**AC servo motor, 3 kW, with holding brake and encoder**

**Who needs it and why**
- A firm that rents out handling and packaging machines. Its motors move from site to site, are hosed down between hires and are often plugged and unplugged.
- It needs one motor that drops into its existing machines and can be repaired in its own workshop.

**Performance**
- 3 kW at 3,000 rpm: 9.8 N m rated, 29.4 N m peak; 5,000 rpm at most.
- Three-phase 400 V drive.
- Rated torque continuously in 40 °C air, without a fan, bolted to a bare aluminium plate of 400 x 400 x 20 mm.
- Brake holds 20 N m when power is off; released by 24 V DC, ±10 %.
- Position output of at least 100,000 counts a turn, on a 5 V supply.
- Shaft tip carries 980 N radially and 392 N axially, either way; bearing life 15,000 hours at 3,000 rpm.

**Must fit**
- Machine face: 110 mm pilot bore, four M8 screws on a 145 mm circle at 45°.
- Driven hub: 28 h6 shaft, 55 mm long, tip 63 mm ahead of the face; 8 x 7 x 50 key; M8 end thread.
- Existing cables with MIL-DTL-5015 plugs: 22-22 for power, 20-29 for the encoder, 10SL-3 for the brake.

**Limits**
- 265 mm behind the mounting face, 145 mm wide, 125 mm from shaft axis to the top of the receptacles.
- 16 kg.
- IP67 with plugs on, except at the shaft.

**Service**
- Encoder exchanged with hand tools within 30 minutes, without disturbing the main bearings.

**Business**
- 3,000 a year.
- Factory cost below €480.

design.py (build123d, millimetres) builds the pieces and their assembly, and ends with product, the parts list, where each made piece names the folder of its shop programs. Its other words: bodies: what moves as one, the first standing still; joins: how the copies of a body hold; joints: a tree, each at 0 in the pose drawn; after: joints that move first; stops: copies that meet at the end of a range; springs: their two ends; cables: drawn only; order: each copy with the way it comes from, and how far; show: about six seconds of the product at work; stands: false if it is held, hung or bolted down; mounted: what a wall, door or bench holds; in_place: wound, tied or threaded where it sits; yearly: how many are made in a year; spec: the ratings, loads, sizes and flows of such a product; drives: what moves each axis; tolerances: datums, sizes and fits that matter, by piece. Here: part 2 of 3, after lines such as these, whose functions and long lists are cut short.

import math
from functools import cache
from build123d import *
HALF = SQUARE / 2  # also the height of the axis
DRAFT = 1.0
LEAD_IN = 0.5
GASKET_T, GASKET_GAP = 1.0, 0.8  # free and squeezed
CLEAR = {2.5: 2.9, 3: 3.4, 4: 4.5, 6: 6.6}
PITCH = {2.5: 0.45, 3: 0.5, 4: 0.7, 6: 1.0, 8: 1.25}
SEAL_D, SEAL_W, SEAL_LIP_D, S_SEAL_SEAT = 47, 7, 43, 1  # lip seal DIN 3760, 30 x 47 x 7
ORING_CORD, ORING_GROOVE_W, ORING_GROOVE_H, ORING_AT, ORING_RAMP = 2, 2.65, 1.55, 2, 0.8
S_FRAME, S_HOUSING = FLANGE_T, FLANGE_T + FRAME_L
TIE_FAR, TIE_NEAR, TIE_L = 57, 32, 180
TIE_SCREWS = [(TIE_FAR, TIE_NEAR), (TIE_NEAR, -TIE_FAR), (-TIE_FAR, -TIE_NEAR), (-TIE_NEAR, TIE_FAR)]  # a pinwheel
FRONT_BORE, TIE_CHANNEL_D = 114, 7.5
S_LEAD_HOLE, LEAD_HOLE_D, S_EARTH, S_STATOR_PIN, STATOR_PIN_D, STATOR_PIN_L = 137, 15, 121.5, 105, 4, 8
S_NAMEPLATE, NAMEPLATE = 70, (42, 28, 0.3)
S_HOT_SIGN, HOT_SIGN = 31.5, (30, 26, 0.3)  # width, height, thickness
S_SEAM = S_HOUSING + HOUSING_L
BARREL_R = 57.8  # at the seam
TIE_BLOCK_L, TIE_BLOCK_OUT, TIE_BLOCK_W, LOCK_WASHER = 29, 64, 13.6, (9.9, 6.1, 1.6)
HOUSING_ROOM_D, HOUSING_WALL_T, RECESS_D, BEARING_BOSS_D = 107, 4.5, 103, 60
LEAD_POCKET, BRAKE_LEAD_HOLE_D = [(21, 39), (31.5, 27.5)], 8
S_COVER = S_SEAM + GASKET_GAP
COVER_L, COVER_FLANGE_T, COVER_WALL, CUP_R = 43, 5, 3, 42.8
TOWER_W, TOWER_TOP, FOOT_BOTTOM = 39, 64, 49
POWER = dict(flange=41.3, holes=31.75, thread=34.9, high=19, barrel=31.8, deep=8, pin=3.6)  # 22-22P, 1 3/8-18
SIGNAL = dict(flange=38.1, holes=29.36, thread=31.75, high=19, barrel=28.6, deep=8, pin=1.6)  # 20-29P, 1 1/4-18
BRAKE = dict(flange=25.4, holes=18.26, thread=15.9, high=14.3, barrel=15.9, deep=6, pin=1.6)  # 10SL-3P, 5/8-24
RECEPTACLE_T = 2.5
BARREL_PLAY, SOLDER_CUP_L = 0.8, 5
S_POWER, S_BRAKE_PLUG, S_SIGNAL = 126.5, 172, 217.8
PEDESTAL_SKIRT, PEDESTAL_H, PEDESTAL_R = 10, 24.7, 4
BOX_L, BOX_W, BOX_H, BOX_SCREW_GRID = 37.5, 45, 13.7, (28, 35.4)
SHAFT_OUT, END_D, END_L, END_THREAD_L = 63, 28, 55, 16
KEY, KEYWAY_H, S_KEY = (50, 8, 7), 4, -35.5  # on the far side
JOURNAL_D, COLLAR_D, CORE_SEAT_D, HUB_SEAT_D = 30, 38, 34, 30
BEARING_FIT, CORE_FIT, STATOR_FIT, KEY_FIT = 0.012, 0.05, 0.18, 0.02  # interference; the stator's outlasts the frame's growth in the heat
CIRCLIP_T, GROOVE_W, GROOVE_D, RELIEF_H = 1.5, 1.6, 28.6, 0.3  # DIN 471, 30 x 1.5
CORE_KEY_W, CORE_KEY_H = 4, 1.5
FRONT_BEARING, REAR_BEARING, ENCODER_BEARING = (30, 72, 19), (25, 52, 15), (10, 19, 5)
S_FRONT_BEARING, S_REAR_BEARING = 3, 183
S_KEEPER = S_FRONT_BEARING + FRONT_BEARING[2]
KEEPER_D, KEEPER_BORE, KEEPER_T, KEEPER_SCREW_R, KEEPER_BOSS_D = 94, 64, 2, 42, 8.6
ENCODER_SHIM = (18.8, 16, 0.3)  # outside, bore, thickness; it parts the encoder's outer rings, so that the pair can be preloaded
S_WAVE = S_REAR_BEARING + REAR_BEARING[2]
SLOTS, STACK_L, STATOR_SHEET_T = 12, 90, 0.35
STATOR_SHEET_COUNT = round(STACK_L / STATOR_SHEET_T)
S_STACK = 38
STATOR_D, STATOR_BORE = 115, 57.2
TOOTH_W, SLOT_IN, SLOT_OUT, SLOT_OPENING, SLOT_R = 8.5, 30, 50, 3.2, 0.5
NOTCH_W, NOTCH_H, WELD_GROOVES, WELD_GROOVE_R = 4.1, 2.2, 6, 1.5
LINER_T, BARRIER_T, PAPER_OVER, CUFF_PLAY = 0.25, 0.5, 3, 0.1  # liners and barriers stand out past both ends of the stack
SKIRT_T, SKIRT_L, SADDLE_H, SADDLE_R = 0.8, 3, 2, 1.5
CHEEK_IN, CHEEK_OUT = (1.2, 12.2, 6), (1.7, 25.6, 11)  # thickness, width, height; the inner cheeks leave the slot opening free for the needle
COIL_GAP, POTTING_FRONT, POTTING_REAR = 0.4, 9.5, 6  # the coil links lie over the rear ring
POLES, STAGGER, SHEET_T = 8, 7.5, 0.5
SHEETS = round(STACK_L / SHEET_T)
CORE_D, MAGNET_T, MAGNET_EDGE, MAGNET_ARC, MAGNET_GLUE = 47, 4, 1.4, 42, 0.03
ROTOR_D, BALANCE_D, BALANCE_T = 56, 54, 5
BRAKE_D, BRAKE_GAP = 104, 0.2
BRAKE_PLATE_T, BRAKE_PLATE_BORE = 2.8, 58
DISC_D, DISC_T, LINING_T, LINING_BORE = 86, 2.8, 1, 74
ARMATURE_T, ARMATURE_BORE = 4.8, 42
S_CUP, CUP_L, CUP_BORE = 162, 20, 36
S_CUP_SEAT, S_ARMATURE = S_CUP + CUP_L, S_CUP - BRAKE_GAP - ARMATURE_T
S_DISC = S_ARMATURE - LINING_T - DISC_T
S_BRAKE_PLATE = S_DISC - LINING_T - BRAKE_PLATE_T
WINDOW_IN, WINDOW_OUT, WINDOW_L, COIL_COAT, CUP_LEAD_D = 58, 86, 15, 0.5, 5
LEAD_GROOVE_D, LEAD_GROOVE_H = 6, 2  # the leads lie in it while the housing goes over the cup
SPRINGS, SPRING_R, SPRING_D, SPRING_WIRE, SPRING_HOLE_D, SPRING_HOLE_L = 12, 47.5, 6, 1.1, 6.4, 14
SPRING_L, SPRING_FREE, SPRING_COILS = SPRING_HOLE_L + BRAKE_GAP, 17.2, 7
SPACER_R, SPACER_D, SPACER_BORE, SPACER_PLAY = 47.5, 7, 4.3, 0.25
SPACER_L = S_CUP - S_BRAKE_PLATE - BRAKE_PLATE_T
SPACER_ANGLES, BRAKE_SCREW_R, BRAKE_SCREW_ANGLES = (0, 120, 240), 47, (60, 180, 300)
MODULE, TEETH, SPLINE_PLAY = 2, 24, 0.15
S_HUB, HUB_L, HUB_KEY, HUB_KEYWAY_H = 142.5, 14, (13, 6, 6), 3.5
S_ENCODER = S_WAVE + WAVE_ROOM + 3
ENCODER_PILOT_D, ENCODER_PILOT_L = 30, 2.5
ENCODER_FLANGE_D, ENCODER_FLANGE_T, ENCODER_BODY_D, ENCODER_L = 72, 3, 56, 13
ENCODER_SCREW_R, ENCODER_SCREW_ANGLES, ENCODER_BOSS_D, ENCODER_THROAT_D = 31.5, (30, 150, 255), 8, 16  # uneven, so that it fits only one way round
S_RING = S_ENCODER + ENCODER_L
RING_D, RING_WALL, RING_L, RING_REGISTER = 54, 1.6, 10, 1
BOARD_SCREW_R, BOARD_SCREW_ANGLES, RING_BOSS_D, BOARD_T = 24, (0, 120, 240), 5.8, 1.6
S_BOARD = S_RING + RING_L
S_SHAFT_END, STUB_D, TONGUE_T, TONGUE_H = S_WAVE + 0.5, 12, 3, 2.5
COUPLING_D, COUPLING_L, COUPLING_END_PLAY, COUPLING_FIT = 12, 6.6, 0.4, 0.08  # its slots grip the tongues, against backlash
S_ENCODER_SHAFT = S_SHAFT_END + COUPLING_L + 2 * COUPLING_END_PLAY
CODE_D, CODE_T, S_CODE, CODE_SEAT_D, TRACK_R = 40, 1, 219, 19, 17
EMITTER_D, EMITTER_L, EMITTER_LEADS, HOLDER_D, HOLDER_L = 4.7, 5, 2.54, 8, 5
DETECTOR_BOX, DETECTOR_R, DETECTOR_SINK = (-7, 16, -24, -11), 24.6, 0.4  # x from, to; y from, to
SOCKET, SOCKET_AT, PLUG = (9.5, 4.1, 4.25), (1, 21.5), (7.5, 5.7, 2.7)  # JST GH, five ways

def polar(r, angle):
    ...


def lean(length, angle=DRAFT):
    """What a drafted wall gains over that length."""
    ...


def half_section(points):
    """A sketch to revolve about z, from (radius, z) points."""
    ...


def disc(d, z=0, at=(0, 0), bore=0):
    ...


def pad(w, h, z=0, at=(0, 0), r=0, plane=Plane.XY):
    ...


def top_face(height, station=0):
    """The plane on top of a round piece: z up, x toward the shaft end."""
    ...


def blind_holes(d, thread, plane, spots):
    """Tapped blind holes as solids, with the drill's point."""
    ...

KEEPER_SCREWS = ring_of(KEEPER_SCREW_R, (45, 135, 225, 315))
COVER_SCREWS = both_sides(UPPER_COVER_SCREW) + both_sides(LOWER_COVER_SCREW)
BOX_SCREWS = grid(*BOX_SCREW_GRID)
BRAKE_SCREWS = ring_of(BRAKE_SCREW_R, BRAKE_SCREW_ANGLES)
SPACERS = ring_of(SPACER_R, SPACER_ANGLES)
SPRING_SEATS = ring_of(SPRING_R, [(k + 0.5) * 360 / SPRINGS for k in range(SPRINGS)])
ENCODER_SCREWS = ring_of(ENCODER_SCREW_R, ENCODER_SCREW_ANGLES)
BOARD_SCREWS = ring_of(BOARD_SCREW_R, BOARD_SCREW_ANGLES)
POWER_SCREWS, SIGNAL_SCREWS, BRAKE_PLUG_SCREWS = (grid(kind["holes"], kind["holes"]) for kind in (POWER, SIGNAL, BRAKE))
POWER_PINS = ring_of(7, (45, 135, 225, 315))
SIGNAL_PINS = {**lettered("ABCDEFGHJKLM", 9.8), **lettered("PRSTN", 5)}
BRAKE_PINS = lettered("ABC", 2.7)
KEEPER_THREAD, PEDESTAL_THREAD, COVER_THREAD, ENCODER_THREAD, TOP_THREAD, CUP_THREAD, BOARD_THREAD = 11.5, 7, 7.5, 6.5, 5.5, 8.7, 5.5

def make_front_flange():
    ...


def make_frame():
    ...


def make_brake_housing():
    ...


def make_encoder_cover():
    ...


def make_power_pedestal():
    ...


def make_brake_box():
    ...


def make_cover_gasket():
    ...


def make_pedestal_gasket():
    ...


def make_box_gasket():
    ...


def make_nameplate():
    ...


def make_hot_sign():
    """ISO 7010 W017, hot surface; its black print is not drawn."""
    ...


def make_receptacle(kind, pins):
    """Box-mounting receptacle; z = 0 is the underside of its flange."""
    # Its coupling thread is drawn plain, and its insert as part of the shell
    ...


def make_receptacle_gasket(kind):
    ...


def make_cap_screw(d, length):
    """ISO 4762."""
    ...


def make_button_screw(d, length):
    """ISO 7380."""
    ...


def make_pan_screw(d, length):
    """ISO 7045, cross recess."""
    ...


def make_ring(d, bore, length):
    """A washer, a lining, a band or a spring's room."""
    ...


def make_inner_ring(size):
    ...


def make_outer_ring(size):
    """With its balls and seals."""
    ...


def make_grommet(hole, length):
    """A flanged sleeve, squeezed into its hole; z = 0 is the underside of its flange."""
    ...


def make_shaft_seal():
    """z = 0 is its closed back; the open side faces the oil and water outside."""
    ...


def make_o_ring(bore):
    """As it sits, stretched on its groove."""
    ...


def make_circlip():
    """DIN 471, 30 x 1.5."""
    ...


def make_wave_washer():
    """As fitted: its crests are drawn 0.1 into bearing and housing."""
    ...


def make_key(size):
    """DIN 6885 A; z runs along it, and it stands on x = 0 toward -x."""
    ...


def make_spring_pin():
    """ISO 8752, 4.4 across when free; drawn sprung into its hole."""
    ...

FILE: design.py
LUG_T, LUG_REACH, LUG_BARREL_D, LUG_TURN, EARTH_WASHER = 0.8, 10, 3.6, -20, (8, 4.3, 0.5)


def make_earth_lug():
    with BuildPart() as lug:
        extrude(disc(8, bore=4.3), LUG_T)
        extrude(pad(LUG_REACH - 3, 3, at=((LUG_REACH + 3) / 2, 0)), LUG_T)
        with BuildSketch(Plane.YZ.offset(LUG_REACH)):
            with Locations((0, LUG_BARREL_D / 2 + 0.1)):
                Circle(LUG_BARREL_D / 2)
        extrude(amount=-5)
    return lug.part


# ---------------------------------------------------------------- stator

HALF_SLOT = 180 / SLOTS


def slot_half_width(u):
    """From a tooth's centre line to its slot's, that far out along the tooth."""
    return u * math.tan(math.radians(HALF_SLOT))


def slot_room():
    """The winding room of the slot that lies on the x axis."""
    corners = [Vector(u, TOOTH_W / 2).rotate(Axis.Z, -HALF_SLOT) for u in (SLOT_IN, SLOT_OUT)]
    apex = lambda u: (u / math.cos(math.radians(HALF_SLOT)), 0)
    with BuildSketch() as room:
        Polygon(apex(SLOT_IN), *[(p.X, p.Y) for p in corners], apex(SLOT_OUT), *[(p.X, -p.Y) for p in corners[::-1]], align=None)
        fillet(room.vertices().filter_by(lambda v: abs(v.Y) > 1), SLOT_R)
    return room.sketch


def slot_opening():
    return pad(6, SLOT_OPENING, at=(STATOR_BORE / 2 + 1, 0))


def slot_neck():
    """The part of the opening that the liner's lips and the resin fill."""
    return pad(2, SLOT_OPENING, at=(STATOR_BORE / 2 + 1.2, 0))


@cache
def stator_sheet():
    room, opening = slot_room(), slot_opening()
    with BuildSketch() as sheet:
        Circle((STATOR_D + STATOR_FIT) / 2)
        Circle(STATOR_BORE / 2, mode=Mode.SUBTRACT)
        with PolarLocations(0, SLOTS, HALF_SLOT):
            add([room, opening], mode=Mode.SUBTRACT)
        with PolarLocations(STATOR_D / 2, WELD_GROOVES):
            Circle(WELD_GROOVE_R, mode=Mode.SUBTRACT)
        with Locations((0, STATOR_D / 2)):
            RectangleRounded(NOTCH_W, 2 * NOTCH_H, 0.3, mode=Mode.SUBTRACT)
    return sheet.sketch


def make_stator_lamination():
    with BuildPart() as lamination:
        extrude(stator_sheet(), STATOR_SHEET_T)
    return lamination.part


def liner_section():
    """Round the slot, with a lip folded over the edge of each tooth tip."""
    room, neck = slot_room(), slot_neck()
    with BuildSketch() as section:
        add([room, neck])
        add(offset(room, -LINER_T, kind=Kind.INTERSECTION, mode=Mode.PRIVATE), mode=Mode.SUBTRACT)
        Rectangle(SLOT_IN + SLOT_OUT, SLOT_OPENING - 2 * LINER_T, mode=Mode.SUBTRACT)
    return section.sketch


def make_slot_liner():
    """Its cuffs lap the bobbins' cheeks; its flanks are notched for their saddles."""
    paper = liner_section()
    with BuildPart() as liner:
        with BuildSketch(Plane.XY.offset(-PAPER_OVER)):
            add(paper)
        extrude(amount=STACK_L + 2 * PAPER_OVER)
        with BuildSketch(Plane.XY.offset(-PAPER_OVER), Plane.XY.offset(STACK_L)):
            for side in (1, -1):
                Rectangle(STATOR_D, 2 * (SADDLE_HALF + CUFF_PLAY), rotation=side * HALF_SLOT)
        extrude(amount=PAPER_OVER, mode=Mode.SUBTRACT)
    return liner.part


BARRIER_IN, BARRIER_OUT = SLOT_IN + 1.5, SLOT_OUT + 1.4


def make_phase_barrier():
    with BuildPart() as barrier:
        extrude(pad(BARRIER_OUT - BARRIER_IN, STACK_L + 2 * PAPER_OVER, r=1), BARRIER_T)
    return barrier.part


SADDLE_HALF = TOOTH_W / 2 + LINER_T + SKIRT_T
WINDING_IN, WINDING_OUT = SLOT_IN + 0.3, SLOT_OUT - 0.3


def cheeks(grow=0):
    """Footprints of the bobbin's two cheeks, and their heights."""
    return [(pad(t + grow, w + grow, at=(u, 0), r=0.3), h) for (t, w, h), u in ((CHEEK_IN, SLOT_IN - CHEEK_IN[0] / 2), (CHEEK_OUT, SLOT_OUT + CHEEK_OUT[0] / 2))]


def make_bobbin():
    """Sits on the end of a tooth (z = 0), with two skirts down its flanks."""
    middle, length = (WINDING_IN + WINDING_OUT) / 2, WINDING_OUT - WINDING_IN
    with BuildPart() as bobbin:
        extrude(pad(length + 1, 2 * SADDLE_HALF, at=(middle, 0)), SADDLE_H)
        fillet(bobbin.edges().group_by(Axis.Z)[-1].filter_by(Axis.X), SADDLE_R)
        for footprint, height in cheeks():
            extrude(footprint, height, taper=0.6)
        extrude(pad(length - 1.6, SKIRT_T, at=[(middle, side * (SADDLE_HALF - SKIRT_T / 2)) for side in (1, -1)]), -SKIRT_L)
    return bobbin.part


def coil_build(u):
    return slot_half_width(u) - COIL_GAP - SADDLE_HALF


def coil_turn(u, build):
    return pad(2 * (SADDLE_HALF + build), STACK_L + 2 * (SADDLE_H + build), u, r=SADDLE_R + build, plane=Plane.YZ)


def make_coil():
    """36 turns round the tooth on the x axis, deeper toward the yoke; z = 0 is the middle of the stack."""
    with BuildPart() as coil:
        loft([coil_turn(u, coil_build(u)) for u in (WINDING_IN, WINDING_OUT)], ruled=True)
        extrude(coil_turn(WINDING_IN, 0), WINDING_OUT - WINDING_IN, mode=Mode.SUBTRACT)
    return coil.part


def make_potting():
    """One fill: a ring round the coil ends at each end of the stack, joined through the slot openings."""
    room, neck, paper = slot_room(), slot_neck(), liner_section()
    with BuildPart() as wound:
        loft([coil_turn(u, coil_build(u) + 0.02) for u in (SLOT_IN, SLOT_OUT)], ruled=True)
        for footprint, height in cheeks(0.06):
            extrude(footprint, STACK_L / 2 + height + 0.05, both=True)
    with BuildPart() as potting:
        extrude(disc(FRONT_BORE, -STACK_L / 2, bore=STATOR_BORE), -POTTING_FRONT)
        extrude(disc(STATOR_D, STACK_L / 2, bore=STATOR_BORE), POTTING_REAR)
        with BuildSketch():
            with PolarLocations(0, SLOTS, HALF_SLOT):
                add(neck)
        extrude(amount=STACK_L / 2, both=True)
        with PolarLocations(0, SLOTS):
            add(wound.part, mode=Mode.SUBTRACT)
        with BuildSketch():
            with PolarLocations(0, SLOTS, HALF_SLOT):
                add([room, paper])
        extrude(amount=STACK_L / 2 + PAPER_OVER, both=True, mode=Mode.SUBTRACT)
    return potting.part


# ---------------------------------------------------------------- rotor

S_COLLAR, S_CORE_END = S_STACK - BALANCE_T, S_STACK + STACK_L + BALANCE_T
R_FRONT, R_CORE, R_REAR = (JOURNAL_D + BEARING_FIT) / 2, (CORE_SEAT_D + CORE_FIT) / 2, (REAR_BEARING[0] + BEARING_FIT) / 2
# Outline of each half of the shaft, from its end to the collar; z is the station
SHAFT_FRONT = [(END_D / 2 - 1, -SHAFT_OUT), (END_D / 2, 1 - SHAFT_OUT), (END_D / 2, END_L - SHAFT_OUT), (JOURNAL_D / 2 - LEAD_IN, END_L - SHAFT_OUT), (R_FRONT, END_L - SHAFT_OUT + 1.5),
               (R_FRONT, S_KEEPER), (COLLAR_D / 2 - LEAD_IN, S_KEEPER), (COLLAR_D / 2, S_KEEPER + LEAD_IN)]
SHAFT_REAR = [(STUB_D / 2, S_SHAFT_END + TONGUE_H), (STUB_D / 2, S_SHAFT_END), (R_REAR - LEAD_IN, S_SHAFT_END), (R_REAR, S_SHAFT_END - 1), (R_REAR, S_REAR_BEARING), (HUB_SEAT_D / 2 - LEAD_IN, S_REAR_BEARING),
              (HUB_SEAT_D / 2, S_REAR_BEARING - 1), (HUB_SEAT_D / 2, S_HUB), (R_CORE - LEAD_IN, S_HUB), (R_CORE - LEAD_IN, S_CORE_END + 2), (R_CORE, S_CORE_END), (R_CORE, S_COLLAR), (COLLAR_D / 2, S_COLLAR)]
# Circlip grooves and grinding reliefs (first station, diameter, diameter of the seat)
FRONT_GROOVES = [(S_FRONT_BEARING - GROOVE_W, GROOVE_D, JOURNAL_D), (S_KEEPER - GROOVE_W, JOURNAL_D - 2 * RELIEF_H, JOURNAL_D)]
REAR_GROOVES = [(S_REAR_BEARING, REAR_BEARING[0] - 2 * RELIEF_H, REAR_BEARING[0]), (S_HUB + HUB_L, GROOVE_D, HUB_SEAT_D), (S_COLLAR, CORE_SEAT_D - 2 * RELIEF_H, CORE_SEAT_D)]
# Keyways (middle station, length, width, height of the floor over the axis)
KEYWAYS = [(S_KEY, KEY[0], KEY[1] - KEY_FIT, END_D / 2 - KEYWAY_H), (S_HUB + HUB_L / 2, HUB_KEY[0], HUB_KEY[1], HUB_SEAT_D / 2 - HUB_KEYWAY_H),
           ((S_STACK + S_HUB) / 2, S_HUB - S_STACK + CORE_KEY_W + 1, CORE_KEY_W, CORE_SEAT_D / 2 - CORE_KEY_H)]


def make_shaft():
    with BuildPart() as shaft:
        revolve(half_section([(0, -SHAFT_OUT), *SHAFT_FRONT, *SHAFT_REAR[::-1], (0, SHAFT_REAR[0][1])]), Axis.Z)
        for station, d, outer in FRONT_GROOVES + REAR_GROOVES:
            extrude(disc(outer + 1, station, bore=d), GROOVE_W, mode=Mode.SUBTRACT)
        for station, length, width, floor in KEYWAYS:
            with BuildSketch(Plane.YZ.offset(-floor)):
                with Locations((0, station)):
                    SlotOverall(length, width, rotation=90)
            extrude(amount=-8, mode=Mode.SUBTRACT)
        extrude(pad(2 * STUB_D, STUB_D, S_SHAFT_END, [(0, side * (STUB_D + TONGUE_T) / 2) for side in (1, -1)]), TONGUE_H, mode=Mode.SUBTRACT)
        add(blind_holes(8, END_THREAD_L, Plane(origin=(0, 0, -SHAFT_OUT), z_dir=(0, 0, -1)), [(0, 0)]), mode=Mode.SUBTRACT)
        revolve(half_section([(0, -SHAFT_OUT), (5, -SHAFT_OUT), (0, 5 - SHAFT_OUT)]), Axis.Z, mode=Mode.SUBTRACT)
    return shaft.part


def rotor_sheet():
    with BuildSketch() as sheet:
        Circle(CORE_D / 2)
        Circle(CORE_SEAT_D / 2, mode=Mode.SUBTRACT)
        with Locations((-CORE_SEAT_D / 2, 0)):
            RectangleRounded(2 * CORE_KEY_H - 0.4, CORE_KEY_W - 0.1, 0.3)  # the tab that runs in the shaft's long keyway
    return sheet.sketch


def make_rotor_lamination():
    with BuildPart() as lamination:
        extrude(rotor_sheet(), SHEET_T)
    return lamination.part


def bush_outline(d, bore, length, edge=LEAD_IN):
    return [(bore / 2 + edge, 0), (d / 2 - edge, 0), (d / 2, edge), (d / 2, length - edge), (d / 2 - edge, length), (bore / 2 + edge, length), (bore / 2, length - edge), (bore / 2, edge)]


def make_balance_plate():
    with BuildPart() as plate:
        revolve(half_section(bush_outline(BALANCE_D, CORE_SEAT_D, BALANCE_T)), Axis.Z)
    return plate.part


MAGNET_R = CORE_D / 2 + MAGNET_GLUE


def make_magnet():
    """A loaf on the x axis, its crown ground round under the band."""
    edge = lambda r, side: polar(r, side * MAGNET_ARC / 2)
    with BuildPart() as magnet:
        with BuildSketch():
            with BuildLine():
                ThreePointArc(edge(MAGNET_R, -1), (MAGNET_R, 0), edge(MAGNET_R, 1))
                ThreePointArc(edge(MAGNET_R + MAGNET_EDGE, -1), (MAGNET_R + MAGNET_T + 0.3, 0), edge(MAGNET_R + MAGNET_EDGE, 1))
                for side in (1, -1):
                    Line(edge(MAGNET_R, side), edge(MAGNET_R + MAGNET_EDGE, side))
            make_face()
            Circle(MAGNET_R + MAGNET_T, mode=Mode.INTERSECT)
        extrude(amount=STACK_L / 2, dir=(0, 0, 1))
    return magnet.part


def make_bearing_keeper():
    with BuildPart() as keeper:
        extrude(disc(KEEPER_D, bore=KEEPER_BORE), KEEPER_T)
        extrude(disc(CLEAR[4], 0, KEEPER_SCREWS), KEEPER_T, mode=Mode.SUBTRACT)
    return keeper.part


# ---------------------------------------------------------------- brake

def spline_outline(grow=0.0):
    """Involute spline of 20 degrees with a tooth on the x axis; grow widens the teeth for the disc's opening."""
    pitch = MODULE * TEETH / 2
    base, root, tip = pitch * math.cos(math.radians(20)), pitch - 1.25 * MODULE, pitch + MODULE
    if grow:
        root, tip = base + 0.1, tip + 0.25 * MODULE
    involute = lambda r: math.tan(a := math.acos(min(base / r, 1))) - a
    half = lambda r: math.degrees(math.pi / (2 * TEETH) + involute(pitch) - involute(r) + grow / r)
    with BuildSketch() as spline:
        with BuildLine():
            for k in range(TEETH):
                middle = 360 * k / TEETH
                for side in (-1, 1):
                    ThreePointArc(*[polar(r, middle + side * half(r)) for r in (root, pitch, tip)])
                ThreePointArc(*[polar(tip, middle + side * half(tip)) for side in (-1, 0, 1)])
                ThreePointArc(polar(root, middle + half(root)), polar(root, middle + 180 / TEETH), polar(root, middle + 360 / TEETH - half(root)))
        make_face()
    return spline.sketch


HUB_D, HUB_BORE, HUB_KEYWAY_TO = MODULE * (TEETH + 2) - 0.1, HUB_SEAT_D + 0.02, HUB_SEAT_D / 2 + 2.8


def make_brake_hub():
    with BuildPart() as hub:
        revolve(half_section(bush_outline(HUB_D, HUB_BORE, HUB_L)), Axis.Z)
        extrude(spline_outline(), HUB_L, dir=(0, 0, 1), mode=Mode.INTERSECT)
        extrude(pad(HUB_KEYWAY_TO, HUB_KEY[1], at=(HUB_KEYWAY_TO / 2, 0)), HUB_L, mode=Mode.SUBTRACT)
    return hub.part


def make_brake_disc():
    with BuildPart() as core:
        extrude(disc(DISC_D), DISC_T)
        extrude(spline_outline(SPLINE_PLAY), DISC_T, dir=(0, 0, 1), mode=Mode.SUBTRACT)
    return core.part


def make_brake_plate():
    with BuildPart() as plate:
        extrude(disc(BRAKE_D, bore=BRAKE_PLATE_BORE), BRAKE_PLATE_T)
        extrude(disc(CLEAR[4], 0, SPACERS), BRAKE_PLATE_T, mode=Mode.SUBTRACT)
    return plate.part


def armature_outline():
    with BuildSketch() as outline:
        Circle(BRAKE_D / 2 - 0.5)
        Circle(ARMATURE_BORE / 2, mode=Mode.SUBTRACT)
        with PolarLocations(SPACER_R + 5, len(SPACER_ANGLES)):
            SlotCenterToCenter(10, SPACER_D + SPACER_PLAY, mode=Mode.SUBTRACT)  # forks that slide on the spacers
    return outline.sketch


def make_armature():
    with BuildPart() as armature:
        extrude(armature_outline(), ARMATURE_T)
    return armature.part


def make_brake_spacer():
    with BuildPart() as spacer:
        revolve(half_section(bush_outline(SPACER_D, SPACER_BORE, SPACER_L, 0.2)), Axis.Z)
    return spacer.part


S_BRAKE_LEADS = S_BRAKE_PLUG - 1
LEAD_GROOVE_AT = (0, (BRAKE_D + LEAD_GROOVE_D) / 2 - LEAD_GROOVE_H)


def make_field_cup():
    with BuildPart() as cup:
        revolve(half_section(bush_outline(BRAKE_D, CUP_BORE, CUP_L)), Axis.Z)
        extrude(disc(WINDOW_OUT, bore=WINDOW_IN), WINDOW_L, mode=Mode.SUBTRACT)
        extrude(disc(SPRING_HOLE_D, 0, SPRING_SEATS), SPRING_HOLE_L, mode=Mode.SUBTRACT)
        add(blind_holes(4, CUP_THREAD, Plane(origin=(0, 0, 0), x_dir=(1, 0, 0), z_dir=(0, 0, -1)), SPACERS), mode=Mode.SUBTRACT)
        add(blind_holes(4, CUP_THREAD, Plane.XY.offset(CUP_L), BRAKE_SCREWS), mode=Mode.SUBTRACT)
        with Locations(top_face(BRAKE_D / 2, S_BRAKE_LEADS - S_CUP)):
            Hole(CUP_LEAD_D / 2, (BRAKE_D - WINDOW_OUT) / 2 + 2)
        extrude(disc(LEAD_GROOVE_D, S_BRAKE_LEADS - S_CUP, LEAD_GROOVE_AT), CUP_L, mode=Mode.SUBTRACT)
    return cup.part


COIL_SIZE = (WINDOW_OUT - 2 * COIL_COAT, WINDOW_IN + 2 * COIL_COAT, WINDOW_L - 0.5 - 2 * COIL_COAT)


def make_coil_potting():
    """Fills the cup's window round the coil to 0.5 under the pole faces."""
    with BuildPart() as potting:
        extrude(disc(WINDOW_OUT, 0.5, bore=WINDOW_IN), WINDOW_L - 0.5)
        extrude(disc(COIL_SIZE[0], 0.5 + COIL_COAT, bore=COIL_SIZE[1]), COIL_SIZE[2], mode=Mode.SUBTRACT)
        with Locations(top_face(BRAKE_D / 2, S_BRAKE_LEADS - S_CUP)):
            Hole(CUP_LEAD_D / 2, (BRAKE_D - WINDOW_OUT) / 2 + 2)
    return potting.part


# ---------------------------------------------------------------- encoder

ENCODER_TOP = ENCODER_L + RING_REGISTER
ENCODER_PILOT = [(ENCODER_PILOT_D / 2 - LEAD_IN, -ENCODER_PILOT_L), (ENCODER_PILOT_D / 2 - 0.01, LEAD_IN - ENCODER_PILOT_L), (ENCODER_PILOT_D / 2 - 0.01, 0), (ENCODER_FLANGE_D / 2 - 0.3, 0), (ENCODER_FLANGE_D / 2, 0.3)]
ENCODER_BODY = [(ENCODER_BODY_D / 2, ENCODER_TOP), (ENCODER_BODY_D / 2, ENCODER_FLANGE_T), (ENCODER_FLANGE_D / 2, ENCODER_FLANGE_T)]
Z_ENCODER_BEARINGS = ENCODER_L - 2 * ENCODER_BEARING[2]
ENCODER_BORE = [(RING_D / 2 + 0.1, ENCODER_TOP), (RING_D / 2 + 0.1, ENCODER_L), (ENCODER_BEARING[1] / 2 + 0.3, ENCODER_L), (ENCODER_BEARING[1] / 2 + 0.01, ENCODER_L - 0.3),
                (ENCODER_BEARING[1] / 2 + 0.01, Z_ENCODER_BEARINGS), (ENCODER_THROAT_D / 2, Z_ENCODER_BEARINGS), (ENCODER_THROAT_D / 2, -ENCODER_PILOT_L)]


def detector_outline(grow=0.0, z=0.0):
    x0, x1, y0, y1 = DETECTOR_BOX
    with BuildSketch(Plane.XY.offset(z)) as outline:
        with Locations(((x0 + x1) / 2, (y0 + y1) / 2)):
            Rectangle(x1 - x0 + 2 * grow, y1 - y0 + 2 * grow)
        Circle(DETECTOR_R + grow, mode=Mode.INTERSECT)
        fillet(outline.vertices(), 1.6 + grow)
    return outline.sketch


def make_encoder_housing():
    with BuildPart() as housing:
        revolve(half_section([*ENCODER_PILOT, *ENCODER_BODY[::-1], *ENCODER_BORE]), Axis.Z)
        extrude(disc(CLEAR[3], 0, ENCODER_SCREWS), ENCODER_FLANGE_T, mode=Mode.SUBTRACT)
        add(blind_holes(2.5, BOARD_THREAD, Plane.XY.offset(ENCODER_L), BOARD_SCREWS), mode=Mode.SUBTRACT)
        extrude(detector_outline(0.2, ENCODER_L), -DETECTOR_SINK, mode=Mode.SUBTRACT)
    return housing.part


S_SHIM = S_RING - ENCODER_BEARING[2]
ENCODER_BEARING_STATIONS = (S_SHIM - ENCODER_BEARING[2], S_SHIM + ENCODER_SHIM[2])
Z_SHOULDER, Z_CODE = S_RING + ENCODER_SHIM[2] - S_ENCODER_SHAFT, S_CODE - S_ENCODER_SHAFT
R_SPINDLE = (ENCODER_BEARING[0] - 0.02) / 2  # play for the retaining compound
SPINDLE_FRONT = [(R_SPINDLE - 0.3, -TONGUE_H), (R_SPINDLE, 0.5 - TONGUE_H), (R_SPINDLE, Z_SHOULDER), (R_SPINDLE + 1.2, Z_SHOULDER), (R_SPINDLE + 1.2, Z_CODE - 1.5), (CODE_SEAT_D / 2, Z_CODE - 1.5)]
SPINDLE_REAR = [(4.6, Z_CODE + CODE_T + 1), (4.9, Z_CODE + CODE_T + 0.7), (4.9, Z_CODE), (CODE_SEAT_D / 2, Z_CODE)]


def make_encoder_shaft():
    with BuildPart() as shaft:
        revolve(half_section([(0, -TONGUE_H), *SPINDLE_FRONT, *SPINDLE_REAR[::-1], (0, SPINDLE_REAR[0][1])]), Axis.Z)
        extrude(pad(STUB_D, 2 * STUB_D, 0, [(side * (STUB_D + TONGUE_T) / 2, 0) for side in (1, -1)]), -TONGUE_H, mode=Mode.SUBTRACT)
    return shaft.part


def make_coupling():
    """Oldham disc with two crossed slots; z = 0 is its middle."""
    with BuildPart() as coupling:
        extrude(disc(COUPLING_D), COUPLING_L / 2, both=True, taper=DRAFT)
        for flare, depth, taper in ((0, TONGUE_H, 0), (0.5, 0.5, 30)):  # each slot, then its lead-in
            extrude(pad(2 * COUPLING_D, TONGUE_T - COUPLING_FIT + flare, -COUPLING_L / 2), depth, taper=taper, mode=Mode.SUBTRACT)
            extrude(pad(TONGUE_T - COUPLING_FIT + flare, 2 * COUPLING_D, COUPLING_L / 2), -depth, taper=taper, mode=Mode.SUBTRACT)
    return coupling.part


EMITTER_AT = (0, -TRACK_R)
EMITTER_PINS = [(side * EMITTER_LEADS / 2, -TRACK_R) for side in (-1, 1)]


def make_dust_ring():
    """Closes the room round the code disc and holds the emitter over its track."""
    slope, holder = 0.6, RING_L - HOLDER_L
    with BuildPart() as ring:
        extrude(disc(RING_D - 2 * lean(RING_L, slope)), RING_L, taper=-slope)
        extrude(disc(RING_D - 2 * RING_WALL), RING_L, taper=slope, mode=Mode.SUBTRACT)
        extrude(disc(RING_BOSS_D - 0.4, 0, BOARD_SCREWS), RING_L, taper=-slope)
        extrude(disc(HOLDER_D, holder, EMITTER_AT), HOLDER_L, taper=-slope)
        extrude(pad(HOLDER_D - 1, RING_D / 2 - TRACK_R - 1, RING_L - 2, (0, -(RING_D / 2 + TRACK_R - 1) / 2)), 2, taper=-slope)
        extrude(disc(CLEAR[2.5], 0, BOARD_SCREWS), RING_L, taper=slope, mode=Mode.SUBTRACT)
        extrude(disc(EMITTER_D + 0.25, holder, EMITTER_AT), HOLDER_L, taper=slope, mode=Mode.SUBTRACT)
    return ring.part


def make_emitter():
    """TO-18 can with a lens; z = 0 is its base."""
    with BuildPart() as emitter:
        extrude(disc(EMITTER_D), -EMITTER_L)
        fillet(emitter.edges().group_by(Axis.Z)[0], 1.6)
        extrude(disc(0.5, 0, [(x, 0) for x, _ in EMITTER_PINS]), BOARD_T + 1)
    return emitter.part


def make_main_board():
    with BuildPart() as board:
        extrude(disc(RING_D), BOARD_T)
        extrude(disc(2.7, 0, BOARD_SCREWS), BOARD_T, mode=Mode.SUBTRACT)
        extrude(disc(0.8, 0, EMITTER_PINS), BOARD_T, mode=Mode.SUBTRACT)
    return board.part


def make_detector_board():
    with BuildPart() as board:
        extrude(detector_outline(), BOARD_T)
    return board.part


def make_socket():
    with BuildPart() as socket:
        extrude(pad(*SOCKET[:2]), SOCKET[2])
        extrude(pad(*PLUG[:2], 0.8, (0, 1.7)), PLUG[2], mode=Mode.SUBTRACT)
    return socket.part


def make_plug():
    """As it sits in the socket, with its latch."""
    with BuildPart() as plug:
        extrude(pad(*PLUG[:2], 0.8, (0, 1.7)), PLUG[2])
        extrude(pad(3, 2, 0.8 + PLUG[2], (0, SOCKET[1] / 2 + 1.2)), 0.7)
    return plug.part


# ---------------------------------------------------------------- assembly

def at(station, spot=(0, 0), turn=0):
    """The place of a round piece."""
    return Plane(origin=(-station, 0, HALF), x_dir=(0, -1, 0), z_dir=(-1, 0, 0)).location * Pos(*spot) * Rot(0, 0, turn)


def on_top(station, height, spot=(0, 0)):
    """The place of a piece on top, that high above the axis."""
    return Pos(spot[0] - station, spot[1], HALF + height)


OVER = Rot(180, 0, 0)
SINK = (GASKET_T - GASKET_GAP) / 2  # a squeezed gasket is drawn into both faces
H_FOOT = HALF + GASKET_GAP
H_POWER, H_BRAKE, H_SIGNAL = H_FOOT + PEDESTAL_H + GASKET_GAP, H_FOOT + BOX_H + GASKET_GAP, TOWER_TOP + GASKET_GAP
S_MIDDLE, S_STACK_END = S_STACK + STACK_L / 2, S_STACK + STACK_L
S_TIE = S_HOUSING + TIE_BLOCK_L
S_BOARD_TOP = S_BOARD + BOARD_T
TOOTH_ANGLES = [k * 360 / SLOTS for k in range(SLOTS)]
MAGNETS = [(S_STACK + row * STACK_L / 2, k * 360 / POLES + row * STAGGER) for row in (0, 1) for k in range(POLES)]
ORING_MIDDLE = ORING_AT + ORING_GROOVE_W / 2

if __name__ == "__main__":
    stator_lamination, rotor_lamination = make_stator_lamination(), make_rotor_lamination()
    liner, barrier, bobbin, coil, magnet = make_slot_liner(), make_phase_barrier(), make_bobbin(), make_coil(), make_magnet()
    balance_plate, circlip, spacer = make_balance_plate(), make_circlip(), make_brake_spacer()
    lining, spring = make_ring(DISC_D, LINING_BORE, LINING_T), make_ring(SPRING_D, SPRING_D - 2 * SPRING_WIRE, SPRING_L)
    small_inner, small_outer = make_inner_ring(ENCODER_BEARING), make_outer_ring(ENCODER_BEARING)
    tie_screw, lock_washer = make_cap_screw(6, TIE_L), make_ring(*LOCK_WASHER)
    m4x12, m4x20, keeper_screw, cover_screw = make_cap_screw(4, 12), make_cap_screw(4, 20), make_button_screw(4, 12), make_pan_screw(4, 12)
    m3x8, m3x20, m3x35, board_screw = make_pan_screw(3, 8), make_pan_screw(3, 20), make_pan_screw(3, 35), make_pan_screw(2.5, 16)
    assembly = Compound(children=[
        at(S_FRAME) * make_frame(),  # Frame-1
        at(0) * make_front_flange(),  # Front flange-1
        at(S_HOUSING) * make_brake_housing(),  # Brake housing-1
        at(S_COVER) * make_encoder_cover(),  # Encoder cover-1
        at(S_SEAM - SINK) * make_cover_gasket(),  # Cover gasket-1
        *[at(S_COVER + COVER_FLANGE_T, spot) * cover_screw for spot in COVER_SCREWS],  # Cover screw
        *[at(S_TIE, spot) * lock_washer for spot in TIE_SCREWS],  # Lock washer
        *[at(S_TIE + LOCK_WASHER[2], spot) * tie_screw for spot in TIE_SCREWS],  # Tie screw
        at(S_FRAME + ORING_MIDDLE) * make_o_ring(FRONT_BORE - 3),  # Front O-ring-1
        at(S_HOUSING - ORING_MIDDLE) * make_o_ring(STATOR_D - 3),  # Rear O-ring-1
        at(S_SEAL_SEAT) * OVER * make_shaft_seal(),  # Shaft seal-1
        on_top(S_NAMEPLATE, HALF) * make_nameplate(),  # Nameplate-1
        on_top(S_HOT_SIGN, HALF) * make_hot_sign(),  # Hot-surface sign-1
        *[at(S_STACK + k * STATOR_SHEET_T) * stator_lamination for k in range(STATOR_SHEET_COUNT)],  # Stator lamination
        *[at(S_STACK, turn=a + HALF_SLOT) * liner for a in TOOTH_ANGLES],  # Slot liner
        *[at(S_STACK, turn=a) * OVER * bobbin for a in TOOTH_ANGLES],  # Bobbin
        *[at(S_STACK_END, turn=a) * bobbin for a in TOOTH_ANGLES],  # Bobbin
        *[at(S_MIDDLE, turn=a) * coil for a in TOOTH_ANGLES],  # Stator coil
        *[at(S_MIDDLE, turn=a + HALF_SLOT) * Pos((BARRIER_IN + BARRIER_OUT) / 2, BARRIER_T / 2) * Rot(90, 0, 0) * barrier for a in TOOTH_ANGLES],  # Phase barrier
        at(S_MIDDLE) * make_potting(),  # Stator potting-1
        on_top(S_STATOR_PIN, STATOR_D / 2 - NOTCH_H) * make_spring_pin(),  # Stator pin-1
        at(0) * make_shaft(),  # Shaft-1
        at(S_KEY, (-KEYWAYS[0][3], 0)) * make_key(KEY),  # Output key-1
        *[at(S_STACK + k * SHEET_T) * rotor_lamination for k in range(SHEETS)],  # Rotor lamination
        *[at(station) * balance_plate for station in (S_COLLAR, S_STACK_END)],  # Balance plate
        *[at(station, turn=a) * magnet for station, a in MAGNETS],  # Rotor magnet
        at(S_STACK) * make_ring(ROTOR_D, 2 * (MAGNET_R + MAGNET_T + MAGNET_GLUE), STACK_L),  # Rotor band-1
        at(S_FRONT_BEARING) * make_inner_ring(FRONT_BEARING),  # Front bearing inner ring-1
        at(S_FRONT_BEARING) * make_outer_ring(FRONT_BEARING),  # Front bearing outer ring-1
        at(S_REAR_BEARING) * make_inner_ring(REAR_BEARING),  # Rear bearing inner ring-1
        at(S_REAR_BEARING) * make_outer_ring(REAR_BEARING),  # Rear bearing outer ring-1
        *[at(station) * circlip for station in (S_FRONT_BEARING - CIRCLIP_T, S_HUB + HUB_L)],  # Circlip
        at(S_KEEPER) * make_bearing_keeper(),  # Bearing keeper-1
        *[at(S_KEEPER + KEEPER_T, spot) * keeper_screw for spot in KEEPER_SCREWS],  # Keeper screw, thread lock
        at(S_WAVE) * make_wave_washer(),  # Wave washer-1
        at(KEYWAYS[1][0], (-KEYWAYS[1][3], 0)) * make_key(HUB_KEY),  # Hub key-1
        at(S_HUB, turn=180) * make_brake_hub(),  # Brake hub-1
        at(S_DISC) * make_brake_disc(),  # Brake disc-1
        *[at(station) * lining for station in (S_DISC - LINING_T, S_DISC + DISC_T)],  # Brake lining
        at(S_BRAKE_PLATE) * make_brake_plate(),  # Brake plate-1
        at(S_ARMATURE) * make_armature(),  # Brake armature-1
        at(S_CUP) * make_field_cup(),  # Field cup-1
        at(S_CUP + 0.5 + COIL_COAT) * make_ring(*COIL_SIZE),  # Brake coil-1
        on_top(S_BRAKE_LEADS, WINDOW_OUT / 2) * make_ring(CUP_LEAD_D + 0.1, CUP_LEAD_D - 1, (BRAKE_D - WINDOW_OUT) / 2 - LEAD_GROOVE_H),  # Coil lead sleeve-1
        at(S_CUP) * make_coil_potting(),  # Coil potting-1
        *[at(S_CUP - BRAKE_GAP, spot) * spring for spot in SPRING_SEATS],  # Brake spring

        *[at(S_CUP - SPACER_L, spot) * spacer for spot in SPACERS],  # Brake spacer
        *[at(S_BRAKE_PLATE, spot) * OVER * m4x20 for spot in SPACERS],  # Plate screw, thread lock
        *[at(S_CUP_SEAT + HOUSING_WALL_T, spot) * m4x12 for spot in BRAKE_SCREWS],  # Cup screw, thread lock
        at(S_SHAFT_END + COUPLING_END_PLAY + COUPLING_L / 2) * make_coupling(),  # Encoder coupling-1
        at(S_ENCODER) * make_encoder_housing(),  # Encoder housing-1
        *[at(S_ENCODER + ENCODER_FLANGE_T, spot) * m3x8 for spot in ENCODER_SCREWS],  # Encoder screw, thread lock
        *[at(station) * small_inner for station in ENCODER_BEARING_STATIONS],  # Encoder bearing inner ring
        *[at(station) * small_outer for station in ENCODER_BEARING_STATIONS],  # Encoder bearing outer ring
        at(S_SHIM) * make_ring(*ENCODER_SHIM),  # Encoder shim-1
        at(S_ENCODER_SHAFT) * make_encoder_shaft(),  # Encoder shaft-1
        at(S_CODE) * make_ring(CODE_D, ENCODER_BEARING[0], CODE_T),  # Code disc-1
        at(S_RING - DETECTOR_SINK) * make_detector_board(),  # Detector board-1
        at(S_RING) * make_dust_ring(),  # Dust ring-1
        at(S_BOARD) * make_main_board(),  # Encoder main board-1
        at(S_BOARD, EMITTER_AT) * make_emitter(),  # Emitter-1
        at(S_BOARD_TOP, SOCKET_AT) * make_socket(),  # Board socket-1
        at(S_BOARD_TOP, SOCKET_AT) * make_plug(),  # Board plug-1
        *[at(S_BOARD_TOP, spot) * board_screw for spot in BOARD_SCREWS],  # Board screw, thread lock
        on_top(S_LEAD_HOLE, HALF) * make_grommet(LEAD_HOLE_D, 6.5),  # Power grommet-1
        on_top(S_BRAKE_PLUG, BARREL_R) * make_grommet(BRAKE_LEAD_HOLE_D, 5),  # Brake grommet-1
        on_top(S_EARTH, HALF) * Rot(0, 0, LUG_TURN) * make_earth_lug(),  # Earth lug-1
        on_top(S_EARTH, HALF + LUG_T) * make_ring(*EARTH_WASHER),  # Earth washer-1
        on_top(S_EARTH, HALF + LUG_T + EARTH_WASHER[2]) * make_pan_screw(4, 8),  # Earth screw-1
        on_top(S_POWER, HALF - SINK) * make_pedestal_gasket(),  # Pedestal gasket-1
        on_top(S_POWER, H_FOOT) * make_power_pedestal(),  # Power pedestal-1
        on_top(S_POWER, H_POWER - GASKET_GAP - SINK) * make_receptacle_gasket(POWER),  # Power receptacle gasket-1
        on_top(S_POWER, H_POWER) * make_receptacle(POWER, POWER_PINS),  # Power receptacle-1
        *[on_top(S_POWER, H_POWER + RECEPTACLE_T, spot) * m3x35 for spot in POWER_SCREWS],  # Pedestal screw, thread lock
        on_top(S_BRAKE_PLUG, HALF - SINK) * make_box_gasket(),  # Box gasket-1
        on_top(S_BRAKE_PLUG, H_FOOT) * make_brake_box(),  # Brake box-1
        *[on_top(S_BRAKE_PLUG, H_FOOT + BOX_H, spot) * m3x20 for spot in BOX_SCREWS],  # Box screw
        on_top(S_BRAKE_PLUG, H_BRAKE - GASKET_GAP - SINK) * make_receptacle_gasket(BRAKE),  # Brake receptacle gasket-1
        on_top(S_BRAKE_PLUG, H_BRAKE) * make_receptacle(BRAKE, [*BRAKE_PINS.values()]),  # Brake receptacle-1
        *[on_top(S_BRAKE_PLUG, H_BRAKE + RECEPTACLE_T, spot) * m3x8 for spot in BRAKE_PLUG_SCREWS],  # Receptacle screw, thread lock
        on_top(S_SIGNAL, TOWER_TOP - SINK) * make_receptacle_gasket(SIGNAL),  # Encoder receptacle gasket-1
        on_top(S_SIGNAL, H_SIGNAL) * make_receptacle(SIGNAL, [*SIGNAL_PINS.values()]),  # Encoder receptacle-1
        *[on_top(S_SIGNAL, H_SIGNAL + RECEPTACLE_T, spot) * m3x8 for spot in SIGNAL_SCREWS],  # Receptacle screw, thread lock
    ])


# ---------------------------------------------------------------- product

def point(station, spot=(0, 0)):
    """A point of a round piece, in the product."""
    return [-station, -spot[0], HALF + spot[1]]


def solder_cup(kind, station, height, pin):
    return [pin[0] - station, pin[1], HALF + height - kind["deep"] - SOLDER_CUP_L]


def lead(d, colour, points):
    """A lead in the standing body, on a smooth curve through these points."""
    ways = [Vector(points[min(k + 1, len(points) - 1)]) - Vector(points[max(k - 1, 0)]) for k in range(len(points))]
    return {"d": d, "finish": f"{colour} plastic", "through": [["housing", p, list(way.normalized())] for p, way in zip(points, ways)]}


def coil_end(r, angle):
    return point(S_STACK_END + SADDLE_H + coil_build(r), polar(r, angle))


def coil_link(r, start, end):
    """Joins two coils over the rear coil ends."""
    return lead(1.6, "brown", [coil_end(r, start + 3), *[point(S_STACK_END + 11, polar(r, a)) for a in range(start + 15, end - 14, 15)], coil_end(r, end - 3)])


def in_pedestal(way, side=1):
    """Points (toward the shaft end, sideways, up) from the frame's top under the power receptacle."""
    return [[x - S_POWER, side * y, 2 * HALF + z] for x, y, z in way]


# Every lead lies in a loop, so that its receptacle or the cover lifts clear for soldering and service
LOW_LOOP = [(-2, 5, 7.8), (5, 7.5, 6), (8, 14, 5.5), (3, 20.5, 5.5), (-5, 20, 5.5), (-9, 12.5, 6), (-10.8, 5.5, 4.5)]
HIGH_LOOP = [(7.5, 9.5, 9), (6, 17.5, 8.4), (-1, 20.5, 8.2), (-7, 16, 8.4), (-8, 7.5, 8), (-9.5, 1.5, 3.5)]
EARTH_LOOP = [(8.5, 7, 8.5), (16, 9.5, 6), (22.5, 7, 4), (23.5, 0.5, 2.5), (18.5, -3.8, 2)]
BRAKE_LOOP = [(3.2, 4.2, 65), (5.8, 8.5, 63.3), (2, 12, 63), (-3.5, 10.3, 63), (-3.8, 5, 62.7), (-0.2, 1.3, 60.3), (0.9, 0.9, 56)]
SIGNAL_LOOP_R, SIGNAL_PITCH = 32, 1.25
SIGNAL_LOOP = [(65, 221), (35, 217), *[(angle, 215) for angle in range(5, -180, -30)], (-205, 220), (-232, 227)]  # angle, station


def phase_lead(colour, pin, loop, across, angles):
    """From the power receptacle through the frame, and round to the first coil of its phase."""
    way = 1 if angles[-1] < 90 else -1
    return lead(2.4, colour, [solder_cup(POWER, S_POWER, H_POWER, pin), *in_pedestal(loop, math.copysign(1, pin[1])), point(S_LEAD_HOLE + 1, (across, HALF - 3)),
                              point(S_LEAD_HOLE + 4.5, (across + 3 * way, 52)), *[point(S_LEAD_HOLE + 4.5, polar(46.5, a)) for a in angles[:-1]], coil_end(46.5, angles[-1])])


def earth_lead():
    x, y = polar(LUG_REACH, LUG_TURN)
    return lead(2.4, "green", [solder_cup(POWER, S_POWER, H_POWER, POWER_PINS[0]), *in_pedestal([*EARTH_LOOP, (x + S_POWER - S_EARTH, y, LUG_BARREL_D / 2 + 0.1)])])


def brake_lead(colour, pin, side):
    loop = [[x - S_BRAKE_PLUG, side * y, HALF + height] for x, y, height in BRAKE_LOOP]
    return lead(1.4, colour, [solder_cup(BRAKE, S_BRAKE_PLUG, H_BRAKE, pin), *loop, *[[-S_BRAKE_LEADS, side * BRAKE_LOOP[-1][1], HALF + d / 2] for d in (BRAKE_D, COIL_SIZE[0])]])


def signal_lead(colour, k, pin):
    """From the encoder receptacle once round the encoder, and down into way k of the plug."""
    r, mouth, bend = SIGNAL_LOOP_R + k * SIGNAL_PITCH, SOCKET_AT[1] + 1.7 + PLUG[1] / 2, 4.5 + k * SIGNAL_PITCH
    middle = Vector(SOCKET_AT[0] + (k - 2) * SIGNAL_PITCH - bend, mouth + 1)
    turn = [tuple(middle + polar(bend, angle))[:2] for angle in (90, 45, 0)]
    return lead(0.9, colour, [solder_cup(SIGNAL, S_SIGNAL, H_SIGNAL, pin), point(S_SIGNAL - pin[0] - 1, (3 - 0.8 * pin[1], 42)), *[point(station, polar(r, angle)) for angle, station in SIGNAL_LOOP],
                              *[point(S_BOARD_TOP + 2.1, spot) for spot in (*turn, (turn[-1][0], mouth))]])


def copies(name, count, first=1):
    return [f"{name}-{k}" for k in range(first, first + count)]


def put(names, way, travel):
    return {"put": names if isinstance(names, list) else [names], "from": way, "travel": travel}


def made(folder, material, finish, **more):
    return {"folder": folder, "material": material, "finish": finish, **more}


def seat(d, z, size, position=None):
    """A toleranced round face on a piece's axis."""
    return {"at": [d / 2, 0, z], "size": size, **({"position": position} if position else {})}


def level(x, y, z, band):
    """A toleranced plane face."""
    return {"at": [x, y, z], "place": band}


def between_faces(r, length, band):
    """A ring whose length counts."""
    return {"general": "ISO 2768-mK", "datums": [[r, 0, 0]], "features": [level(r, 0, length, band)]}


def bought(name, finish, material, grams, **more):
    return {"bought": name, "finish": finish, "material": material, "grams": grams, **more}


FRONT, REAR, UP, FAR = [1, 0, 0], [-1, 0, 0], [0, 0, 1], [0, 1, 0]
BLACK = "#26282c paint"
STATOR_SHEETS, ROTOR_SHEETS = copies("Stator lamination", STATOR_SHEET_COUNT), copies("Rotor lamination", SHEETS)
COILS, BOBBINS, ROTOR_MAGNETS = copies("Stator coil", SLOTS), copies("Bobbin", 2 * SLOTS), copies("Rotor magnet", 2 * POLES)
bearing = lambda name, k=1: [f"{name} bearing inner ring-{k}", f"{name} bearing outer ring-{k}"]

product = {
    "name": "AC servo motor, 3 kW, with holding brake and encoder",
    "yearly": 3000,
    "pieces": {
        "Frame": made("frame", "aluminium 6063-T6", BLACK),
        "Front flange": made("front_flange", "aluminium A380", BLACK),
        "Brake housing": made("brake_housing", "aluminium A380", BLACK),
        "Encoder cover": made("encoder_cover", "aluminium A380", BLACK),
        "Power pedestal": made("power_pedestal", "aluminium A380", BLACK),
        "Brake box": made("brake_box", "aluminium A380", BLACK),
        "Cover gasket": made("cover_gasket", "rubber FKM", "black rubber"),
        "Pedestal gasket": made("pedestal_gasket", "rubber FKM", "black rubber"),
        "Box gasket": made("box_gasket", "rubber FKM", "black rubber"),
        "Nameplate": made("nameplate", "PET", "#d4d6d8 plastic"),
        "Stator lamination": made("stator_lamination", "electrical steel M270-35A", "steel"),
        "Bobbin": made("bobbin", "PPS-GF40", "black plastic"),
        "Phase barrier": made("phase_barrier", "aramid paper", "white plastic"),
        "Shaft": made("shaft", "steel C45", "steel"),
        "Rotor lamination": made("rotor_lamination", "electrical steel M400-50A", "steel"),
        "Balance plate": made("balance_plate", "stainless steel 303", "stainless steel"),
        "Bearing keeper": made("bearing_keeper", "steel DC01", "zinc steel"),
        "Brake hub": made("brake_hub", "steel C45", "blackened steel"),
        "Brake disc": made("brake_disc", "steel C45", "blackened steel"),
        "Brake plate": made("brake_plate", "steel C45", "zinc steel"),
        "Brake armature": made("brake_armature", "mild steel S235", "zinc steel"),
        "Field cup": made("field_cup", "mild steel S235", "zinc steel"),
        "Brake spring": made("brake_spring", "spring steel", "steel"),
        "Brake spacer": made("brake_spacer", "stainless steel 303", "stainless steel"),
        "Encoder coupling": made("encoder_coupling", "PPSU", "white plastic"),
        "Encoder housing": made("encoder_housing", "aluminium 6061-T6", "aluminium"),
        "Encoder shaft": made("encoder_shaft", "stainless steel 303", "stainless steel"),
        "Dust ring": made("dust_ring", "PBT-GF30", "black plastic"),
        "Detector board": made("detector_board", "FR4", "green plastic"),
        "Encoder main board": made("encoder_main_board", "FR4", "green plastic"),
        "Hot-surface sign": bought("warning sign ISO 7010 W017, hot surface, 30 mm, self-adhesive polyester", "#f2c400 plastic", "PET", 0.2),
        "Stator coil": bought("enamelled copper wire 1.4 mm, class F, 36 turns wound on the tooth", "copper", "copper", 111),
        "Slot liner": bought("aramid insulating paper 0.25 mm, notched and creased", "#e3d7b0 plastic", "aramid paper", 1.3),
        "Stator potting": bought("epoxy potting resin, class F", "#7a3d1c plastic", "epoxy resin", 100),
        "Rotor magnet": bought("NdFeB arc magnet N45SH, 45 x 18 x 4, nickel plated", "nickel", "neodymium", 20.5),
        "Rotor band": bought("glass fibre banding tape with epoxy", "#b9a46a plastic", "glass fibre", 13),
        "Brake coil": bought("enamelled copper wire 0.355 mm, 1120 turns, brake coil 24 V 13 W", "copper", "copper", 225),
        "Coil potting": bought("epoxy potting resin, class F, for the brake coil", "#7a3d1c plastic", "epoxy resin", 11),
        "Brake lining": bought("friction lining 86 x 74 x 1, ground to 0.015 on its disc, static friction 0.45, for a 20 N m holding brake", "#7b4a35 plastic", "friction composite", 3),
        "Front bearing inner ring": bought("deep groove ball bearing 6306-ZZ C3, 30 x 72 x 19, polyurea grease", "steel", "bearing steel 100Cr6", 95),
        "Front bearing outer ring": bought("deep groove ball bearing 6306-ZZ C3, 30 x 72 x 19, polyurea grease", "steel", "bearing steel 100Cr6", 255),
        "Rear bearing inner ring": bought("deep groove ball bearing 6205-ZZ C3, 25 x 52 x 15, polyurea grease", "steel", "bearing steel 100Cr6", 38),
        "Rear bearing outer ring": bought("deep groove ball bearing 6205-ZZ C3, 25 x 52 x 15, polyurea grease", "steel", "bearing steel 100Cr6", 90),
        "Encoder bearing inner ring": bought("deep groove ball bearing 6800-ZZ, 10 x 19 x 5", "steel", "bearing steel 100Cr6", 1.7),
        "Encoder bearing outer ring": bought("deep groove ball bearing 6800-ZZ, 10 x 19 x 5", "steel", "bearing steel 100Cr6", 3.8),
        "Encoder shim": bought("bearing shim ring 16 x 18.8 x 0.3", "steel", "spring steel", 0.2),
        "Wave washer": bought("wave spring washer 51 x 42 x 0.5, 4 waves, free height 3.5, 180 N as fitted", "blackened steel", "spring steel", 2.6, flexible=True),
        "Circlip": bought("circlip DIN 471 30 x 1.5", "blackened steel", "spring steel", 3.3, flexible=True),
        "Output key": bought("parallel key DIN 6885 A 8 x 7 x 50", "steel", "steel C45", 21),
        "Hub key": bought("parallel key DIN 6885 A 6 x 6 x 13", "steel", "steel C45", 3.3),
        "Stator pin": bought("slotted spring pin ISO 8752 4 x 8", "blackened steel", "spring steel", 0.5, flexible=True),
        "Shaft seal": bought("lip seal DIN 3760 30 x 47 x 7, FKM", "black rubber", "rubber FKM", 14),
        "Front O-ring": bought("O-ring 110 x 2, FKM 75", "black rubber", "rubber FKM", 2),
        "Rear O-ring": bought("O-ring 110 x 2, FKM 75", "black rubber", "rubber FKM", 2),
        "Code disc": bought("glass encoder code disc 40 x 10 x 1, 2048 lines", "clear", "glass", 3),  # with a coded track beside the lines, which the stored zero needs
        "Emitter": bought("infrared LED with lens, TO-18, 850 nm, 20 mA", "nickel", "steel", 0.4),
        "Board socket": bought("JST GH connector, 5 ways, socket and latching plug", "#e8e2d0 plastic", "PA6", 0.2),
        "Board plug": bought("JST GH connector, 5 ways, socket and latching plug", "white plastic", "PA6", 0.1),
        "Power receptacle": bought("receptacle connector MS3102A22-22P, 4 pins, 46 A 500 V", "#33363a paint", "aluminium", 58),
        "Encoder receptacle": bought("receptacle connector MS3102A20-29P, 17 pins, 13 A", "#33363a paint", "aluminium", 44),
        "Brake receptacle": bought("receptacle connector MS3102A10SL-3P, 3 pins, 13 A", "#33363a paint", "aluminium", 13),
        "Power receptacle gasket": bought("flange gasket for MS3102 shell 22, FKM", "black rubber", "rubber FKM", 1.6),
        "Encoder receptacle gasket": bought("flange gasket for MS3102 shell 20, FKM", "black rubber", "rubber FKM", 1.4),
        "Brake receptacle gasket": bought("flange gasket for MS3102 shell 10SL, FKM", "black rubber", "rubber FKM", 0.7),
        "Power grommet": bought("sleeve grommet for a 15 mm hole, silicone", "black rubber", "silicone", 0.5),
        "Brake grommet": bought("sleeve grommet for an 8 mm hole, silicone", "black rubber", "silicone", 0.2),
        "Coil lead sleeve": bought("insulating sleeve grommet 5 x 4, silicone", "white rubber", "silicone", 0.1),
        "Earth lug": bought("ring terminal M4 for 1.5 mm2", "tin", "copper", 0.6),
        "Earth washer": bought("serrated lock washer DIN 6798 A 4.3", "zinc steel", "spring steel", 0.1),
        "Lock washer": bought("spring lock washer DIN 7980 M6", "blackened steel", "spring steel", 0.6),
        "Tie screw": bought(f"long socket head cap screw M6 x {TIE_L}, class 12.9", "blackened steel", "alloy steel 42CrMo4", 41,
                            threads=[{"male": True, "d": 6, "pitch": PITCH[6], "from": [0, 0, 24 - TIE_L], "to": [0, 0, -TIE_L]}]),
        "Keeper screw, thread lock": {"bought": "ISO7380 M4x12"},
        "Cup screw, thread lock": {"bought": "ISO4762 M4x12"},
        "Plate screw, thread lock": {"bought": "ISO4762 M4x20"},
        "Cover screw": {"bought": "ISO7045 M4x12", "finish": "blackened steel"},
        "Earth screw": {"bought": "ISO7045 M4x8"},
        "Pedestal screw, thread lock": {"bought": "ISO7045 M3x35", "finish": "blackened steel"},
        "Box screw": {"bought": "ISO7045 M3x20", "finish": "blackened steel"},
        "Receptacle screw, thread lock": {"bought": "ISO7045 M3x8", "finish": "blackened steel"},
        "Encoder screw, thread lock": {"bought": "ISO7045 M3x8"},
        "Board screw, thread lock": {"bought": "ISO7045 M2.5x16"},
    },
    "bodies": {
        "housing": ["Frame-1"],
        "rotor": ["Shaft-1", "Output key-1", *ROTOR_SHEETS, *copies("Balance plate", 2), *ROTOR_MAGNETS, "Rotor band-1", *copies("Circlip", 2), "Front bearing inner ring-1", "Rear bearing inner ring-1",
                  "Hub key-1", "Brake hub-1", "Brake disc-1", *copies("Brake lining", 2), "Encoder coupling-1", "Encoder shaft-1", *copies("Encoder bearing inner ring", 2), "Code disc-1"],
        "armature": ["Brake armature-1"],
    },
    "joins": [
        *[[a, b, "weld"] for a, b in zip(STATOR_SHEETS, STATOR_SHEETS[1:])],  # laser seams along the six grooves
        *[[sheet, "Frame-1", "press"] for sheet in STATOR_SHEETS],  # shrunk in
        ["Stator pin-1", "Frame-1", "press"],
        *[[coil, BOBBINS[k + end], "tie"] for k, coil in enumerate(COILS) for end in (0, SLOTS)],
        *[[piece, "Stator potting-1", "glue"] for piece in COILS + copies("Phase barrier", SLOTS) + ["Frame-1"]],
        *[[piece, "Shaft-1", "press"] for piece in ROTOR_SHEETS + copies("Balance plate", 2) + ["Front bearing inner ring-1", "Rear bearing inner ring-1", "Output key-1"]],
        *[[magnet, ROTOR_SHEETS[k // POLES * SHEETS // 2 + SHEETS // 4], "glue"] for k, magnet in enumerate(ROTOR_MAGNETS)],  # glued to every sheet under it
        *[[magnet, "Rotor band-1", "glue"] for magnet in ROTOR_MAGNETS],
        ["Shaft seal-1", "Front flange-1", "press"],
        ["Power grommet-1", "Frame-1", "press"],
        ["Brake grommet-1", "Brake housing-1", "press"],
        ["Coil lead sleeve-1", "Field cup-1", "press"],
        ["Nameplate-1", "Frame-1", "glue"],
        ["Hot-surface sign-1", "Frame-1", "glue"],
        *[[lining, "Brake disc-1", "glue"] for lining in copies("Brake lining", 2)],
        ["Brake coil-1", "Coil potting-1", "glue"],
        ["Coil potting-1", "Field cup-1", "glue"],
        *[[ring, "Encoder shaft-1", "glue"] for ring in copies("Encoder bearing inner ring", 2)],
        *[[ring, "Encoder housing-1", "glue"] for ring in copies("Encoder bearing outer ring", 2)],
        ["Code disc-1", "Encoder shaft-1", "glue"],
        ["Detector board-1", "Encoder housing-1", "glue"],
        ["Emitter-1", "Encoder main board-1", "solder"],
        ["Board socket-1", "Encoder main board-1", "solder"],
    ],
    "joints": [
        {"name": "brake", "type": "slide", "on": "housing", "moves": "armature", "at": point(S_ARMATURE), "axis": REAR, "range": [0, BRAKE_GAP]},
        {"name": "shaft", "type": "hinge", "on": "housing", "moves": "rotor", "at": point(0), "axis": FRONT, "after": {"brake": BRAKE_GAP}},
    ],
    "stops": [
        {"joint": "brake", "at": 0, "between": ["Brake armature-1", "Brake lining-2"]},
        {"joint": "brake", "at": BRAKE_GAP, "between": ["Brake armature-1", "Field cup-1"]},
    ],
